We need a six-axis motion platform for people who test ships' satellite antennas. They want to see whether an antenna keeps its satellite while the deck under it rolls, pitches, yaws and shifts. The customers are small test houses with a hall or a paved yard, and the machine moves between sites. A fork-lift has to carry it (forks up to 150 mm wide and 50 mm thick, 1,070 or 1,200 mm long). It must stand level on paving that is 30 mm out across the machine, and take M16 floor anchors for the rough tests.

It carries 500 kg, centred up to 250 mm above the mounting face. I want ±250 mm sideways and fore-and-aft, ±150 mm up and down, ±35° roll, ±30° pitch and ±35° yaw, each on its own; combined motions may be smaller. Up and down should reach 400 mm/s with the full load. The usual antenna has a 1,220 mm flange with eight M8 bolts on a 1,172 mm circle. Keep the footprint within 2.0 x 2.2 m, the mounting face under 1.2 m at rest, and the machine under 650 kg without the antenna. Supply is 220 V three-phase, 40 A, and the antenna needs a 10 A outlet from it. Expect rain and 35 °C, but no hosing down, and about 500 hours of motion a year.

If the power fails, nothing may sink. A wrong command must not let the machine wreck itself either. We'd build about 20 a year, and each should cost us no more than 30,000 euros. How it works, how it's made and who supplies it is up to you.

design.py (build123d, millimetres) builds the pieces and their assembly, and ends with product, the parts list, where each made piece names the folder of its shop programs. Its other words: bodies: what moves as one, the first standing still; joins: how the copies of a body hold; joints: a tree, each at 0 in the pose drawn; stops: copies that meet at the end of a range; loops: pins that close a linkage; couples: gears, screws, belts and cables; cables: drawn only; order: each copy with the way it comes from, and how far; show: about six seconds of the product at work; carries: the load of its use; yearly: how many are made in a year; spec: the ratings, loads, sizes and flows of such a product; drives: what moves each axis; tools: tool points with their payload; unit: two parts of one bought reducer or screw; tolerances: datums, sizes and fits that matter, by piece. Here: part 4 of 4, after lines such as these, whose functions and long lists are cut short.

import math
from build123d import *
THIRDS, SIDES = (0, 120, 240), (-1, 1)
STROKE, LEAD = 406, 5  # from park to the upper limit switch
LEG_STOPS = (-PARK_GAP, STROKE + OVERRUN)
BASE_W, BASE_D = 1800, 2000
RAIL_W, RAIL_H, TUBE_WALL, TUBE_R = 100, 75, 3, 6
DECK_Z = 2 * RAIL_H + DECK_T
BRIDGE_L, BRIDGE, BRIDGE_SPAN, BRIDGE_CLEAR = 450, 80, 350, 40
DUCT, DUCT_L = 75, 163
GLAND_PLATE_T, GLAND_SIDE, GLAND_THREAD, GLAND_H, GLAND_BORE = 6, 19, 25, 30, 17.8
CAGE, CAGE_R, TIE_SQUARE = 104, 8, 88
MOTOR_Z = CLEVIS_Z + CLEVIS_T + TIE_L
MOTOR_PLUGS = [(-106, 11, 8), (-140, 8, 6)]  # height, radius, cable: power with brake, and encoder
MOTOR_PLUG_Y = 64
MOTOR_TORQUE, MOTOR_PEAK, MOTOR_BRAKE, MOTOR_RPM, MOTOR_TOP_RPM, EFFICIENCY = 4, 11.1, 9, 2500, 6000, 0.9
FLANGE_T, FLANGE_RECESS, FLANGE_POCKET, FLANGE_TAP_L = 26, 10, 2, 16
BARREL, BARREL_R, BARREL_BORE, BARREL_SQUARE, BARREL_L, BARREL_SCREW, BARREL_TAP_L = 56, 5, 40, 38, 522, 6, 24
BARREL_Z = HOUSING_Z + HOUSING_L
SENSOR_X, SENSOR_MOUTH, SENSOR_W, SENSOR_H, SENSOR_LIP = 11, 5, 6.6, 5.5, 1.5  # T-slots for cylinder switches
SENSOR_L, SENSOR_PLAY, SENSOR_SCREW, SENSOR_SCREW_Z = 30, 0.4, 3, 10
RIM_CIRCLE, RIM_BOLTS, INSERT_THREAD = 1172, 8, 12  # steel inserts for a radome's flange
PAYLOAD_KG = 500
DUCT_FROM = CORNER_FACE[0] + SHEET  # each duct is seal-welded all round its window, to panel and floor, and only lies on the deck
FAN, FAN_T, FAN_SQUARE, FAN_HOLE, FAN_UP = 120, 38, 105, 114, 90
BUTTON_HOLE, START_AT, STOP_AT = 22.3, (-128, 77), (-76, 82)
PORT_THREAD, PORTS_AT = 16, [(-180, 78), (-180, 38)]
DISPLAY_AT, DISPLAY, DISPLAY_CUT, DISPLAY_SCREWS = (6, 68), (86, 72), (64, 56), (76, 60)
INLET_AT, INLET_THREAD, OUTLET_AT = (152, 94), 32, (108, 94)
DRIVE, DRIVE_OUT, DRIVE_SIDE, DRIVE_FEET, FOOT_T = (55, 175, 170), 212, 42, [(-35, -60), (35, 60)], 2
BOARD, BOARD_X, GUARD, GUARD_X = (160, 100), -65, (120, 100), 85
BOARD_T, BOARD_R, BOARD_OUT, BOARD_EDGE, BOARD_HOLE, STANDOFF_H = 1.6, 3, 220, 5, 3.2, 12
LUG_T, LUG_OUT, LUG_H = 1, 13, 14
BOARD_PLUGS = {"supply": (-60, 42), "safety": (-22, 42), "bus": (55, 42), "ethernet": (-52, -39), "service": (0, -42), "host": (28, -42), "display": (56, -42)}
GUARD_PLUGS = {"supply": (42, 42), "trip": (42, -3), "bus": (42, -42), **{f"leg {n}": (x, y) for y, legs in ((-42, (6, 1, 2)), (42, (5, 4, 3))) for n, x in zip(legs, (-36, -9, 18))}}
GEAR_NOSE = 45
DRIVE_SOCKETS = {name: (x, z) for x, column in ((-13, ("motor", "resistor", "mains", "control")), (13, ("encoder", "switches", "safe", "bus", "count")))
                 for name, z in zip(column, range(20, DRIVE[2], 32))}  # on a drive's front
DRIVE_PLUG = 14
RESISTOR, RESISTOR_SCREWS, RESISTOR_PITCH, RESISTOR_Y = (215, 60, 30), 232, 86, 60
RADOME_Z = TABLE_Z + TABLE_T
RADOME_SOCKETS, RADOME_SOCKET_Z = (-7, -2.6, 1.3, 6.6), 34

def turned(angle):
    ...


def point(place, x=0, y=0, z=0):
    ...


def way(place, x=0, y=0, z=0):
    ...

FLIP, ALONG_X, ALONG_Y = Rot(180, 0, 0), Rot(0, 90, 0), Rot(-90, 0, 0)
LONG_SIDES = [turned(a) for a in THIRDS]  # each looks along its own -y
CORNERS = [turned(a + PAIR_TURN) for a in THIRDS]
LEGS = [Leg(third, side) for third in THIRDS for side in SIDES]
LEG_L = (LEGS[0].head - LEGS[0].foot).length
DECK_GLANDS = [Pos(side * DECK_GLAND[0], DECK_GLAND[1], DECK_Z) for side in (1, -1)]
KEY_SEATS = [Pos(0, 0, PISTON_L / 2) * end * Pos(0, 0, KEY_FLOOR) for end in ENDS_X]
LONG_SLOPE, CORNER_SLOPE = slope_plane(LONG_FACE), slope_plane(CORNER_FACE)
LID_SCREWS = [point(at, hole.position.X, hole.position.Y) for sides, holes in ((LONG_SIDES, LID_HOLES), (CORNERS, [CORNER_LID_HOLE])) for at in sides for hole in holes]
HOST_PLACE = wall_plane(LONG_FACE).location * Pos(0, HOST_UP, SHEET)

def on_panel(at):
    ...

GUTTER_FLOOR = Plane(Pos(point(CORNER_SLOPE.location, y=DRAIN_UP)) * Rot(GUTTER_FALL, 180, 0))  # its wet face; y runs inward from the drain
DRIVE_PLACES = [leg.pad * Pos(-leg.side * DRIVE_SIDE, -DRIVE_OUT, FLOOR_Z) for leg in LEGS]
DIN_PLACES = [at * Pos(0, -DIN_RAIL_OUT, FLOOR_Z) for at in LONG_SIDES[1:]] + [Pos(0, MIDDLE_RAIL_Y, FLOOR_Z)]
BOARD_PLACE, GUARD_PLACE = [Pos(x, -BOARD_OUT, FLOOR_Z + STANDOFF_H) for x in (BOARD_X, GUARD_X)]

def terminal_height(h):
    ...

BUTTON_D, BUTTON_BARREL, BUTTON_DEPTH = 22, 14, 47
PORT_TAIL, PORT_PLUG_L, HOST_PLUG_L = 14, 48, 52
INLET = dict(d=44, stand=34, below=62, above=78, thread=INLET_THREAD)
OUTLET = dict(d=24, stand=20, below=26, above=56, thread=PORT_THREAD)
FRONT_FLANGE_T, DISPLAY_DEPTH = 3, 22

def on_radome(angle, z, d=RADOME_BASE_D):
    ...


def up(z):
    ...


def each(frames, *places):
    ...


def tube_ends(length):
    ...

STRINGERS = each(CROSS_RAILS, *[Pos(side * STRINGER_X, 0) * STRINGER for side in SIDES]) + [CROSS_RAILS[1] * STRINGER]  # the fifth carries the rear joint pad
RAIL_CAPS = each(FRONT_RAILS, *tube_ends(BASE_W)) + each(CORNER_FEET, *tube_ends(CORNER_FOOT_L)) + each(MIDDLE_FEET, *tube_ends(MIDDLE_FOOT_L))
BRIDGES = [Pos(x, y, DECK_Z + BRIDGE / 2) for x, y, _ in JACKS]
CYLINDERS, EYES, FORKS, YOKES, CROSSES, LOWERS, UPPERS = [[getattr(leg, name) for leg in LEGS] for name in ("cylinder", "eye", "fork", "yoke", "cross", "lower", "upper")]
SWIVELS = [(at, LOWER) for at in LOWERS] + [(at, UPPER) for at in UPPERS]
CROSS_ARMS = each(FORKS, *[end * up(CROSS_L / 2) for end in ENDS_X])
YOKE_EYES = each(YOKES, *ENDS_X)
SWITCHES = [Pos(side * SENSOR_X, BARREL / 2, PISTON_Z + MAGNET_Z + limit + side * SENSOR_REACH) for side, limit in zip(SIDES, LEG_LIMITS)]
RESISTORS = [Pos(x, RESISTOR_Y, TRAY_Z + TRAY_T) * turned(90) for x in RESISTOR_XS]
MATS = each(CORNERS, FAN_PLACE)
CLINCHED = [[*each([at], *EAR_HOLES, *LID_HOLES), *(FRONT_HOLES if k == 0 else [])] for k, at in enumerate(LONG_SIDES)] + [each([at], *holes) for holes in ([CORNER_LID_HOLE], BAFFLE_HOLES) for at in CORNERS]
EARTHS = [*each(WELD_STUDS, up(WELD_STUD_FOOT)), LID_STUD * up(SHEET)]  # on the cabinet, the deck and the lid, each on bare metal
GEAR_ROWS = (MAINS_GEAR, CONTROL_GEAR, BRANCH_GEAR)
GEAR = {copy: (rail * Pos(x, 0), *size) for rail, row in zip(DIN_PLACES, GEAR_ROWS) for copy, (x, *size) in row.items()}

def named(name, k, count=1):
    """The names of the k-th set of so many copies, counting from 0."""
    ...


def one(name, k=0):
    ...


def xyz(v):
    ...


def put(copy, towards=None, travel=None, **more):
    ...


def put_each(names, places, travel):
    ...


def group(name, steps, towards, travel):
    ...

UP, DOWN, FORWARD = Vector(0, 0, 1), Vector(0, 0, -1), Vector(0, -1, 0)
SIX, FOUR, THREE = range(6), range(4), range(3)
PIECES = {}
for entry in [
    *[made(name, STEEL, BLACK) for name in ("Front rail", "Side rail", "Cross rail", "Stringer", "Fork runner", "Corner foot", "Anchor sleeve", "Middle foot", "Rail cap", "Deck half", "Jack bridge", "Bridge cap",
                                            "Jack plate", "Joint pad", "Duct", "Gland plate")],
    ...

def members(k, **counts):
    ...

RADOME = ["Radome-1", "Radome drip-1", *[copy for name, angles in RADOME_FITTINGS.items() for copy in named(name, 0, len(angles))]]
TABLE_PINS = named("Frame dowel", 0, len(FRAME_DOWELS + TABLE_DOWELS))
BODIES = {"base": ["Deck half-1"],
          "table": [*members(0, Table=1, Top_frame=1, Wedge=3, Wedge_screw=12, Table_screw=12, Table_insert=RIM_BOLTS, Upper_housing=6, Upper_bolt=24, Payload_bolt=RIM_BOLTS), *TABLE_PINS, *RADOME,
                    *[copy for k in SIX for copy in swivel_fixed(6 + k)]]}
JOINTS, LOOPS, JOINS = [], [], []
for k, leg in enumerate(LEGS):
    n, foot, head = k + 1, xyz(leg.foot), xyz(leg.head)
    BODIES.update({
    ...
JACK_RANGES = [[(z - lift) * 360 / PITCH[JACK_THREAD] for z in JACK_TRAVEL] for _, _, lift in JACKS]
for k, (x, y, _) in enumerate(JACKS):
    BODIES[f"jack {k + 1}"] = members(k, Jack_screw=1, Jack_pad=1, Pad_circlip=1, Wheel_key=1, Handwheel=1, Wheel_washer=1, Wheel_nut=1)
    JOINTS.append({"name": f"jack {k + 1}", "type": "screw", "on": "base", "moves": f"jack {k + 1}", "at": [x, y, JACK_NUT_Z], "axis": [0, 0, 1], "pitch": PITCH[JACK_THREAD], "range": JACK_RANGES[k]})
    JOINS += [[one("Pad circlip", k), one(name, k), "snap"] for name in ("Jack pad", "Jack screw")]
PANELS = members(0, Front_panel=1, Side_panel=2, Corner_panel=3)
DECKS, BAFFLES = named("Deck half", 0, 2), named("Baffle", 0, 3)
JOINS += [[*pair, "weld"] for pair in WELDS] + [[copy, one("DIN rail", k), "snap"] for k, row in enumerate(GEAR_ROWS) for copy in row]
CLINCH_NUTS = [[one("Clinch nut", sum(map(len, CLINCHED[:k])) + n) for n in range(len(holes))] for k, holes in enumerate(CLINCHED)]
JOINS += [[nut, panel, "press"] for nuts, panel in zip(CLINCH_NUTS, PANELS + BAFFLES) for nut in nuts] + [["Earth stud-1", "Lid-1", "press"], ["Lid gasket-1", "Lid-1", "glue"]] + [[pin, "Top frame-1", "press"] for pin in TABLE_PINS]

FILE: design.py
def base_steps():
    steps = [put("Front rail-1"), *[put(names, UP, 100) for names in (named("Side rail", 0, 2), "Front rail-2", named("Cross rail", 0, 2), members(0, Stringer=len(STRINGERS), Fork_runner=2))],
             put(members(0, Corner_foot=4, Middle_foot=4), DOWN, 20), put(named("Anchor sleeve", 0, 8), DOWN, 90), *put_each(named("Rail cap", 0, len(RAIL_CAPS)), RAIL_CAPS, 20),
             *[put(names, UP, 130) for names in (*DECKS, *[named(name, 0, 4) for name in ("Jack plate", "Jack bridge", "Jack nut")], [*named("Joint pad", 0, 3), "Weld stud-2"])],
             *put_each(named("Bridge cap", 0, 8), each(BRIDGES, *tube_ends(BRIDGE_L)), 20), put(named("Gland", 3, 2), UP, 20),
             *[put(names, DOWN, 20) for names in ("Outlet grille-1", named("Grille screw", 0, 4), named("Tray post", 0, 4))], put("Outlet mat-1", UP, 20)]
    steps += group("tray", [put("Resistor tray-1"), put(named("Braking resistor", 0, 6), UP, 20), put(named("Resistor screw", 0, 12), UP, 40)], DOWN, 100)
    steps += [put(named("Tray screw", 0, 4), DOWN, 20), put(named("Jack screw", 0, 4), UP, 260)]
    for k in FOUR:
        steps += group(f"pad {k + 1}", [put(one("Jack pad", k)), put(one("Pad circlip", k), UP, 10)], DOWN, 30)
    return steps + [put(named("Wheel key", 0, 4), (1, 0, 0), 10), *[put(named(name, 0, 4), UP, 50) for name in ("Handwheel", "Wheel washer", "Wheel nut")]]


def cabinet_steps():
    out = LONG_SLOPE.z_dir
    steps = [put("Cabinet floor-1"), put("Weld stud-1", UP, 20)]
    for panel, at, nuts, holes in zip(PANELS, LONG_SIDES + CORNERS, CLINCH_NUTS, CLINCHED):
        steps += group(panel.lower(), [put(panel), *put_each(nuts, each(holes, FLIP), 5)], way(at, y=-1), 60)
    for k, at in enumerate(CORNERS):
        inward, baffle = way(at * GUTTER_FLOOR.location, y=1), len(PANELS) + k
        steps += [put(one("Gutter", k), path=[xyz(inward * 90), xyz(UP * 200)]), *[put(members(k, **counts), way(at, y=-1), 20) for counts in (dict(Duct=1), dict(Gland_plate=1), dict(Gland=2))],
                  put(one("Fan", k), path=[xyz(inward * 39), xyz(UP * 30), xyz(way(at, y=1) * 60), xyz(UP * 170)]), put(named("Fan screw", k, 4), way(MATS[k], z=1), 20),
                  *group(f"baffle {k + 1}", [put(BAFFLES[k]), put(CLINCH_NUTS[baffle], way(at, y=-1), 5)], UP, 30), put(named("Baffle screw", k, 2), way(at, y=1), 20)]
    for k, (row, at) in enumerate(zip(GEAR_ROWS, DIN_PLACES)):
        steps += [put(one("DIN rail", k), UP, 280), put(named("Rail screw", k, 2), UP, 280)]
        steps += [put(copy, path=[xyz(UP * 20), xyz(way(at, y=1) * 25), xyz(UP * 260)]) if k < 2 else put(copy, UP, 280) for copy in row]
    steps += [put(names, UP, 280) for names in ("Earth lug-1", "Earth nut-1", named("Servo drive", 0, 6), named("Drive screw", 0, 12), named("Standoff", 0, 8), members(0, Controller_board=1, Guard_board=1), named("Board screw", 0, 8))]
    steps += [put(members(0, Stop_button=1, Start_button=1, Port=2, Mains_inlet=1, Payload_outlet=1, Display=1), out, 40), put(members(0, Stop_contacts=1, Start_contacts=1, Port_nut=3, Inlet_nut=1), path=[xyz(out * -120), xyz(UP * 190)]),
              put(["Port plug-1", *named("Front screw", 0, 4)], out, 20), put("Host connector-1", (0, -1, 0), 30), put(named("Front screw", 1, 4), (0, -1, 0), 20)]
    covers = put_each(named("Filter mat", 0, 3), MATS, 20) + put_each(named("Corner cover", 0, 3), MATS, 200)
    return [*group("cabinet", steps, UP, 320), *[put(names, UP, 280) for names in (named("Floor bolt", 0, 6), "Earth lug-2", "Earth nut-2")], *covers,
            *[put(named("Cover screw", k, 4), way(at * LONG_SLOPE.location, z=1), 20) for k, at in enumerate(LONG_SIDES)],
            *group("lid", [put("Lid-1"), put("Earth stud-1", UP, 20), put("Lid gasket-1", DOWN, 20), put("Earth lug-3", DOWN, 20), put("Earth nut-3", DOWN, 20)], UP, 60), put(named("Lid screw", 0, len(LID_SCREWS)), UP, 20)]


def swivel_steps(s, housing, shaft):
    (at, size), rear = SWIVELS[s], way(SWIVELS[s][0], z=1)
    steps = [put(housing), *[put(members(2 * s + n, Taper_cup=1, Taper_cone=1), rear * side, 40) for n, side in enumerate(SIDES)]]
    return steps + [put(one("Swivel seal", s), -rear, 20), put(shaft, -rear, size["length"]), put(one("Swivel nut", s), rear, 30), put(one("Swivel cap", s), rear, 20)]


def leg_steps(k):
    leg = LEGS[k]
    along, under, arms = leg.along, way(leg.cylinder, y=1), CROSS_ARMS[2 * k:2 * k + 2]
    keys, switches = named("Guide key", k, 2), named("Limit switch", k, 2)

    def fit(towards, travel, **counts):
        return put(members(k, **counts), towards, travel)

    return [
        put(one("Bearing housing", k)), fit(along, 25, Nut_bumper=1), fit(-along, 85, Thrust_outer_ring=1, Thrust_inner_ring=1), fit(along, 100, Ball_screw=1, Ball_nut=1),
        fit(-along, 80, Screw_lock_nut=1), fit(-along, 80, Retainer=1), fit(along, 25, Tip_bush=1), fit(under, 12, Tip_clip=1),
        *group(f"piston {k + 1}", [put(one("Piston", k)), *[put(copy, along * side, 20) for copy, side in zip(named("Guide ring", k, 2), SIDES)], fit(under, 10, Magnet=1),
                                   *put_each(keys, each([leg.cylinder], *KEY_SEATS), 10)], along, 490),
        fit(under, 15, Piston_screw=1), fit(along, 470, Rod=1),
        *group(f"barrel {k + 1}", [put(one("Barrel", k)), *[put(copy, along * side, 100) for copy, side in zip(switches, SIDES)], fit(under, 10, Switch_screw=2)], along, 570),
        *group(f"cap {k + 1}", [put(one("Front cap", k)), fit(along, 35, Rod_bush=1), fit(along, 10, Wiper=1), fit(-along, 10, Bumper=1)], along, 55), fit(along, 45, Cap_screw=4),
        fit(-along, 10, Motor_flange=1), fit(-along, 140, Barrel_screw=4), fit(-along, 20, Tie_rod=4),
        *group(f"motor {k + 1}", [put(members(k, Servo_motor=1, Motor_rotor=1)), fit(along, 30, Coupling=1), fit(under, 35, Coupling_screw=2)], -along, 250), fit(-along, 200, Motor_screw=4),
        fit(under, 15, Breather=1, Grease_plug=1), fit(-along, 10, Clevis_plate=1), fit(-along, 25, Tie_screw=4), fit(under, 70, Thrust_washer=2),
        fit(along, 25, Rod_end=1), fit(along, 35, Jam_nut=1), fit(along, 30, Rod_fork=1),
        *[put(copy, path=[xyz(way(arm, z=-1) * 12), xyz(along * 30)]) for copy, arm in zip(named("Cross bush", k, 2), arms)],
        *group(f"upper swivel {k + 1}", [*swivel_steps(6 + k, one("Upper housing", k), one("Yoke", k)), fit(-leg.swivel, 40, Yoke_washer=2), fit(-leg.swivel, 40, Cross_block=1),
                                         fit(leg.yoke_pin, 60, Yoke_pin=1), *put_each(named("Yoke bush", k, 2), YOKE_EYES[2 * k:2 * k + 2], 20)], along, 60),
        *put_each(named("Cross pin", k, 2), arms, 30),
        *group(f"lower swivel {k + 1}", [*swivel_steps(k, one("Lower housing", k), one("Eye shaft", k)), *[put(copy, leg.pin * side, 25) for copy, side in zip(named("Needle bearing", k, 2), (1, -1))]], -along, 60),
        fit(-leg.pin, 75, Clevis_pin=1), fit(leg.pin, 10, Pin_circlip=1)]


ORDER = [*base_steps(), *cabinet_steps()]
for k in SIX:  # a jig holds the legs at their parked angles until the table is bolted on
    ORDER += [*group(f"leg {k + 1}", leg_steps(k), UP, 40), put(members(k, Lower_bolt=4, Dowel=2), UP, 35)]
ORDER += group("table", [put("Top frame-1"), put(named("Wedge", 0, 3), DOWN, 20), put(TABLE_PINS, UP, 30), put(named("Wedge screw", 0, 12), UP, 30), put("Table-1", UP, 20),
                         put(members(0, Table_screw=12, Table_insert=RIM_BOLTS), UP, 30)], UP, 100)
ORDER += [put(named("Upper bolt", k, 4) + named("Dowel", 6 + k, 2), way(at, y=-1), 160) for k, at in enumerate(UPPERS)]
ORDER += [put(RADOME, UP, 30), put(named("Payload bolt", 0, RIM_BOLTS), UP, 30)]

# The table's ranges each way from the middle of the work, one axis at a time. In a mixed pose each axis takes a share of its range, and the shares, each to the power MIX, add up to 1 at most.
# Inside this envelope the legs stay far from a singular pose, and 500 kg centred up to 300 mm above the table asks no more than a leg's rated thrust; a brake holds two and a half times that.
# These ranges need nearly the whole stroke, and with such strokes the legs can also reach singular poses, far outside the envelope. Two channels that share no part keep them from there.
# The controller refuses a pose outside the envelope or the limit switches, and opens the stop circuit if that strays.
#   The guard board commands nothing, and acts in service and jogging too. It counts each leg's travel from its lower limit switch, and works out the pose 60 ms ahead. If that lies 5% outside the envelope
#   or on a bumper, or a count is 2 mm off the controller's, it takes the torque off and sets the brakes. Stopped so, a leg bears 7.6 kN at most, and fork and yoke stay apart.
# Only a level table sinks below the envelope, to park. Past a limit switch, and until the guard has its six zeros, a leg only creeps, at 50 mm/s.
# For full acceleration with 500 kg the base is bolted down and fenced off.
RANGES, MIX = dict(sway=300, surge=300, heave=170, pitch=35, roll=40, yaw=43), 1.25
HEAVE = 227  # from parked to the middle of the work


def pose(seconds, **axes):
    """The six strokes that bring the table's top to this pose."""
    assert sum(abs(value / RANGES[name]) ** MIX for name, value in axes.items()) <= 1, "outside the envelope"
    x, y, z, *angles = [axes.get(name, 0) for name in RANGES]
    table = Pos(x, y, RADOME_Z + HEAVE + z) * Rot(*angles) * up(-RADOME_Z)
    return {"move": {f"leg {k + 1}": round((point(table, *leg.head) - leg.foot).length - LEG_L, 1) for k, leg in enumerate(LEGS)}, "seconds": seconds}


PARK = {"move": {f"leg {k + 1}": 0 for k in SIX}, "seconds": 0.7}
SHOW = [pose(1.1, heave=100), pose(1.1, roll=38), pose(1.2, pitch=30, surge=-60), pose(1.2, sway=80, yaw=36), pose(0.9, heave=-60), PARK]


def cable(d, *stations, finish="black rubber"):
    """Stations are (body, point) or (body, point, direction); the way runs smoothly through those without one."""
    points = [Vector(station[1]) for station in stations]
    chords = [(points[min(n + 1, len(points) - 1)] - points[max(n - 1, 0)]).normalized() for n in range(len(points))]
    return {"d": d, "finish": finish, "through": [[station[0], xyz(p), xyz(station[2] if len(station) > 2 else chord)] for station, p, chord in zip(stations, points, chords)]}

def drive_socket(k, name, aside=0):
    x, z = DRIVE_SOCKETS[name]
    return point(DRIVE_PLACES[k], x + aside, -DRIVE[1] / 2 - DRIVE_PLUG, z), way(DRIVE_PLACES[k], y=-1)


def leg_cables(k):
    leg, body = LEGS[k], f"cylinder {k + 1}"
    under, mouth = way(leg.cylinder, y=1), DUCT_FROM + DUCT_L + GLAND_PLATE_T + GLAND_H

    def at(aside, out, z):
        return point(leg.pad, -leg.side * aside, -out, z)

    def to_drive(d, loop, aside, rise, name, x=0):
        """A slack loop on the deck, then through the gland and the duct."""
        lying, aside, z = DECK_Z + d / 2 + 1, GLAND_SIDE + aside, DECK_Z + DUCT / 2 + rise
        return [("base", at(160 + loop, 685, lying + 12), (DOWN * 0.4 - leg.inward).normalized()), ("base", at(105, 735 + loop, lying), way(leg.pad, x=leg.side)), ("base", at(aside, mouth + 12, z), leg.inward),
                ("base", at(aside, DUCT_FROM - 15, z), leg.inward), ("base", drive_socket(k, name, x)[0], leg.inward)]

    cables = [cable(d, (body, point(leg.cylinder, 0, MOTOR_PLUG_Y, MOTOR_Z + z), under), *to_drive(d, loop, 0, rise, name))
              for (z, _, d), loop, rise, name in zip(MOTOR_PLUGS, (22, 8), (-4.3, 4.6), ("motor", "encoder"))]
    for side, switch in zip(SIDES, SWITCHES):
        x, groove_y = switch.position.X, (BARREL - SENSOR_H) / 2
        route = [(x, groove_y, switch.position.Z - SENSOR_L / 2), (x, groove_y, BARREL_Z + 35), (x, BARREL / 2 + 6, BARREL_Z), (x * 1.5, CAGE / 2 + 4, MOTOR_Z + FLANGE_T + 5), (x * 2, CAGE / 2 + 4, MOTOR_Z - 30)]
        cables.append(cable(3, *[(body, point(leg.cylinder, *p), -leg.along) for p in route], *to_drive(3, 36 + 2.5 * side, 5.8 * side, 1.8, "switches", 6 * side)))
    return cables


def terminal(name, side, x=0, k=0):
    at, _, length, h = GEAR[one(name, k)]
    return point(at, x, side * (GEAR_NOSE + length) / 4, terminal_height(h)), UP


def lug(k):
    return point(EARTHS[k], LUG_OUT, 0, LUG_H), way(EARTHS[k], z=1)


def behind(at, depth, x=0, y=0):
    return point(at, x, y, -depth), way(at, z=-1)


def on_board(plug):
    return point(BOARD_PLACE, *BOARD_PLUGS[plug], BOARD_T + 9), UP


def on_guard(plug):
    return point(GUARD_PLACE, *GUARD_PLUGS[plug], BOARD_T + 9), UP


def wire(d, a, b, height, finish="black rubber"):
    """In the cabinet: out of one terminal, up to this height, across, and down into the other."""
    bend = min(max(25, 5 * d), 35)
    risers = [p if out.Z > 0.9 else p + Vector(out.X, out.Y).normalized() * bend for p, out in (a, b)]
    span = Vector(risers[1].X - risers[0].X, risers[1].Y - risers[0].Y)
    across, reach = span.normalized(), min(bend, span.length / 2 - 1)

    def end(p, out, riser, side):
        rise = [("base", (riser.X, riser.Y, height - reach), UP * side)] if height - reach - p.Z > (5 if out.Z > 0.9 else bend - 1) else []
        return [("base", p, out * side), *rise, ("base", Vector(riser.X, riser.Y, height) + across * reach * side, across)][::side]

    return cable(d, *end(*a, risers[0], 1), *end(*b, risers[1], -1), finish=finish)


def phases(a, b, height):
    """Three cores of 10 mm2 from one unit to the next; an end is (name, side, copy)."""
    return [wire(6, *[terminal(name, side, 14 * n, k) for name, side, k in (a, b)], height + 7 * n) for n in (-1, 0, 1)]


def chain(d, source, name, spread, height, finish="black rubber"):
    """From the source to the first drive, and on from drive to drive."""
    starts = [source, *[drive_socket(k, name, spread) for k in BUS_ORDER]]
    return [wire(d, start, drive_socket(k, name, -spread), height, finish) for start, k in zip(starts, BUS_ORDER)]


def to_resistor(k):
    """Down through a gland in the deck, and along the tray."""
    end, along = point(RESISTORS[k], -RESISTOR[0] / 2, 0, RESISTOR[2] / 2), way(RESISTORS[k], x=1)
    hole = point(DECK_GLANDS[end.X < 0] * turned(THIRDS[k % 3]), 4.5)
    inside = wire(7, drive_socket(k, "resistor", -8), (hole + UP * GLAND_H, UP), 338 + 8 * (k % 3))
    low = Vector(hole.X, hole.Y, end.Z)
    across = (end - low).normalized()
    below = cable(7, ("base", hole + DOWN * 9, DOWN), ("base", low + across * 40, across), ("base", end, along))
    return {**inside, "through": inside["through"] + below["through"]}


def to_ground(d, x, *stations):
    """Over the deck's front edge and down."""
    edge = -BASE_D / 2
    return cable(d, *stations, ("base", (x, edge, DECK_Z + d / 2 + 2), FORWARD), ("base", (x, edge - 60, RAIL_H), DOWN), ("base", (x, edge - 130, d / 2), FORWARD))


def from_connector(d, at, size, x):
    elbow = point(on_panel(at), 0, 0.9 * size["above"], size["stand"] + size["d"] / 4)
    return to_ground(d, x, ("base", elbow, FORWARD), ("base", elbow + Vector(-22, -70, -65), Vector(-0.1, -0.35, -1).normalized()), ("base", (elbow.X - 40, -520, 235)), ("base", (x, -700, DECK_Z + d), FORWARD))


def from_radome(angle, x):
    at = on_radome(angle, RADOME_SOCKET_Z) * up(24)
    return to_ground(6, x, ("table", at.position, way(at, z=1)), ("table", at.position + Vector(0, -45, -60), DOWN), ("base", (x, -660, 400), DOWN), ("base", (x, -780, DECK_Z + 8), FORWARD))


# Rails
#   3 x 220 V, 40 A, cores of 10 mm2: mains inlet, breaker, filter, contactor, mains terminals. Six drives take 4.2 A each, the outlet 10 A and the 24 V supply 1.3 A: 36.5 A.
#     Each of three 16 A breakers feeds two drives by cables of 4 x 2.5 mm2. A drive gives its motor 9.4 A, 26 A at the peak.
#   220 V, from the filter: through the 10 A outlet breaker to the payload outlet, and through the 4 A control breaker to the 24 V supply.
#   Earth: from the inlet to the earth terminals, and from there, one wire to a clamp, to the studs of cabinet, deck and lid, to the filter, the 24 V supply, the 0 V of the control terminals, the outlet
#     and the drives, which earth their motors and resistors. The three rails are screwed to bare strips of the cabinet's floor, and the tray's posts to bare spots of the deck.
#   24 V, 10 A: control supply, fused control terminals, then the drives' logic (0.4 A each, never switched), the safety relay with contactor and brakes (0.6 A each), three fans (0.3 A each), both boards and the display: 8.2 A.
#   5 V and 3.3 V, 0.6 A: made on the controller board. The guard board makes its own 3.3 V, 0.2 A. Each drive gives its encoder 5 V.
# Leg k: motor and brake by the 8 mm cable from drive k, encoder by the 6 mm cable to drive k, two limit switches by 3 mm leads to the inputs of drive k.
#   Its braking resistor stands on the tray, on a 7 mm cable with cores for earth and for its thermal switch, and takes 140 W of its 300 W when 500 kg heaves at full speed.
#   A grey cable takes the drive's encoder output, and the lower limit switch's own wire, to the guard board.
# Controller board: CANopen by the violet cable to the guard board and from drive to drive; Ethernet to the upper port; RS485 to the lower port, the display and the host connector.
# Stop: both channels of the safety relay run through the cabinet's stop button, and on through the host connector and its cable to the stop button and the gate switch at the operator's desk,
#   outside the fence; the desk is left out. A contact of the controller board lies in one channel and two of the guard board in the other; a timer chip on each board drops them if its program stalls for 10 ms.
#   If any of them opens, or the plug is pulled, the relay at once has the drives brake to a standstill; 0.5 s later it drops their safe torque off inputs and the brakes' 24 V (the orange cable from drive to drive)
#   and the contactor. That 24 V reaches the safety relay through the guard board's two relays in series, so the guard cuts it at once, whatever controller and drives do. The green button, or its twin on the desk, resets the relay.
BUS_ORDER, EARTH_WIRE, INLET_PLACE = [1, 2, 3, 4, 5, 0], "yellow plastic", on_panel(INLET_AT)
CABLES = [c for k in SIX for c in leg_cables(k)]
CABLES += [
    *[wire(6, behind(INLET_PLACE, PORT_TAIL, -8 * n, 4), terminal("Breaker", 1, 14 * n), 392 + 7 * n) for n in (-1, 0, 1)],
    *phases(("Breaker", -1, 0), ("Mains filter", -1, 0), 290), *phases(("Mains filter", 1, 0), ("Contactor", 1, 0), 290), *phases(("Contactor", -1, 0), ("Mains terminals", -1, 0), 290),
    *[core for k in THREE for core in phases(("Mains terminals", 1, 0), ("Drive breaker", 1, k), 345 + 21 * k)],
    *[wire(10, terminal("Drive breaker", -1, 12 * SIDES[n % 2], n // 2), drive_socket(k, "mains", 4), 368 + 11 * (n % 3)) for n, k in enumerate(BUS_ORDER)],
    wire(6, behind(INLET_PLACE, PORT_TAIL, 0, -8), terminal("Earth terminals", -1, 30), 378, EARTH_WIRE), wire(4, terminal("Earth terminals", -1, 20), behind(on_panel(OUTLET_AT), PORT_TAIL, -5), 371, EARTH_WIRE),
    wire(6, terminal("Earth terminals", -1, -10), lug(0), 250, EARTH_WIRE), wire(6, terminal("Earth terminals", -1, 10), lug(1), 250, EARTH_WIRE),
    wire(6, terminal("Earth terminals", -1), terminal("Mains filter", -1, -21), 322, EARTH_WIRE), wire(4, terminal("Earth terminals", -1, -20), terminal("Control supply", -1, -20), 328, EARTH_WIRE),
    wire(4, terminal("Earth terminals", 1, -30), terminal("Control terminals", -1, 21), 308, EARTH_WIRE),
    cable(6, ("base", *terminal("Earth terminals", -1, -30)), ("base", (-60, -30, 310), FORWARD), ("base", (-45, -85, 280)), ("base", (10, -55, 290)), ("base", lug(2)[0], UP), finish=EARTH_WIRE),
    *[wire(4, terminal("Earth terminals", 1, 30 - 10 * n), (point(DRIVE_PLACES[k], -15, DRIVE[1] / 2 - 10, DRIVE[2]), UP), 360, EARTH_WIRE) for n, k in enumerate(BUS_ORDER)],
    *[wire(6, terminal("Mains filter", 1, 21 * side), terminal("Outlet breaker", 1, 9 * side), 345 + 4 * side) for side in SIDES],
    *[wire(6, terminal("Outlet breaker", 1, 9 * side + 6), terminal("Control breaker", 1, 9 * side + 6), 270 + 4 * side) for side in SIDES],
    wire(7, terminal("Outlet breaker", -1), behind(on_panel(OUTLET_AT), PORT_TAIL, 2), 362), wire(6, terminal("Control breaker", -1), terminal("Control supply", -1, -5), 315),
    wire(5, terminal("Control supply", -1, 20), terminal("Control terminals", -1, -18), 300), wire(4, terminal("Control terminals", -1, -8), terminal("Safety relay", -1), 285),
    wire(4, terminal("Control terminals", 1, -18), on_board("supply"), 350), wire(4, terminal("Safety relay", 1, -16), terminal("Contactor", 1, -20), 356),
    wire(5, terminal("Safety relay", 1, -8), on_board("safety"), 362), wire(5, behind(on_panel(STOP_AT), BUTTON_DEPTH), terminal("Safety relay", 1), 374), wire(4, behind(on_panel(START_AT), BUTTON_DEPTH), terminal("Safety relay", 1, 16), 368),
    wire(6, behind(HOST_PLACE, PORT_TAIL, -5), terminal("Safety relay", 1, 8), 340, "orange plastic"),
    *[wire(3, terminal("Control terminals", 1, 8 * k - 6), (point(at, 0, FAN / 2, 6 - FAN_T), way(at, y=1)), 402 + 3 * k) for k, at in enumerate(MATS)],
    wire(5, terminal("Control terminals", 1, 18), on_guard("supply"), 344), wire(6, on_guard("trip"), terminal("Safety relay", -1, -12), 358, "orange plastic"),
    *[wire(5, drive_socket(k, "count"), on_guard(f"leg {k + 1}"), 382 + 6 * (k % 3), "light grey plastic") for k in SIX], wire(6, on_board("bus"), on_guard("bus"), 260, "violet plastic"),
    *chain(6, on_guard("bus"), "bus", 3, 376, "violet plastic"), *chain(5, terminal("Control terminals", -1, 12), "control", 3, 364, "blue plastic"), *chain(6, terminal("Safety relay", -1, 12), "safe", 9, 352, "orange plastic"),
    *map(to_resistor, SIX),
    cable(5, ("base", *behind(on_panel(PORTS_AT[0]), PORT_TAIL)), ("base", (-130, -318, 270), DOWN), ("base", point(BOARD_PLACE, BOARD_PLUGS["ethernet"][0], -BOARD[1] / 2, BOARD_T + 7), -FORWARD), finish="blue plastic"),
    wire(5, behind(on_panel(PORTS_AT[1]), PORT_TAIL), on_board("service"), 280), wire(4, behind(on_panel(DISPLAY_AT), DISPLAY_DEPTH), on_board("display"), 330),
    cable(6, ("base", *behind(HOST_PLACE, PORT_TAIL, 5)), ("base", on_board("host")[0], DOWN)),
    from_connector(14, INLET_AT, INLET, 110), from_connector(7, OUTLET_AT, OUTLET, 70),
    to_ground(5, 280, ("base", point(on_panel(PORTS_AT[0]), z=PORT_PLUG_L), LONG_SLOPE.z_dir), ("base", (-270, -470, 290)), ("base", (-270, -620, DECK_Z + 8), FORWARD), ("base", (0, -790, DECK_Z + 22), Vector(1, -0.4, 0).normalized())),
    to_ground(8, 20, ("base", point(HOST_PLACE, z=HOST_PLUG_L), FORWARD), ("base", (0, -540, DECK_Z + 6), FORWARD)),
    from_radome(RADOME_SOCKETS[1], -40), from_radome(RADOME_SOCKETS[2], 45), from_radome(RADOME_SOCKETS[3], 170)]

# The rated thrust holds up to 208 mm/s; from there the motor's 1 kW sets the limit, 1.9 kN at the top speed. A level table with 500 kg asks 1.2 kN.
THRUST = 2 * math.pi * EFFICIENCY * 1000 / LEAD  # newtons at the rod for each N m of the motor

product = {
    "name": "Six-axis sway test platform, 500 kg",
    "yearly": 20,
    "pieces": PIECES,
    "bodies": BODIES,
    "joins": JOINS,
    "joints": JOINTS,
    "loops": LOOPS,
    "couples": [{"follows": f"motor {k + 1}", "drive": f"leg {k + 1}", "ratio": -360 / LEAD, "between": [one("Ball screw", k), one("Ball nut", k)], "unit": True} for k in SIX],
    "drives": [{"joint": f"leg {k + 1}", "by": [one("Servo motor", k), one("Motor rotor", k)], "rated": int(MOTOR_TORQUE * THRUST), "peak": int(MOTOR_PEAK * THRUST), "speed": MOTOR_TOP_RPM * LEAD / 60, "brake": True} for k in SIX],
    "stops": [*[{"joint": f"leg {k + 1}", "at": at, "between": [one(name, k), one(bumper, k)]} for k in SIX for at, name, bumper in zip(LEG_STOPS, ("Ball nut", "Piston"), ("Nut bumper", "Bumper"))],
              *[{"joint": f"jack {k + 1}", "at": at, "between": [one(name, k), one("Jack nut", k)]} for k in FOUR for at, name in zip(JACK_RANGES[k], ("Jack screw", "Jack pad"))]],
    "tools": [{"on": "Table-1", "at": [0, 0, RADOME_Z], "payload_kg": PAYLOAD_KG}],
    "carries": [{"on": ["Table-1"], "newtons": round(9.81 * PAYLOAD_KG)}],
    "tolerances": {"together": [["Top frame", "Table"], ["Top frame", "Wedge"], ["Lower housing", "Joint pad"]]},
    "cables": CABLES,
    "order": ORDER,
    "show": SHOW,
    "spec": {"grams": 570000, "size": [BASE_W, BASE_D, None], "volts": 220, "watts": 6000},
}
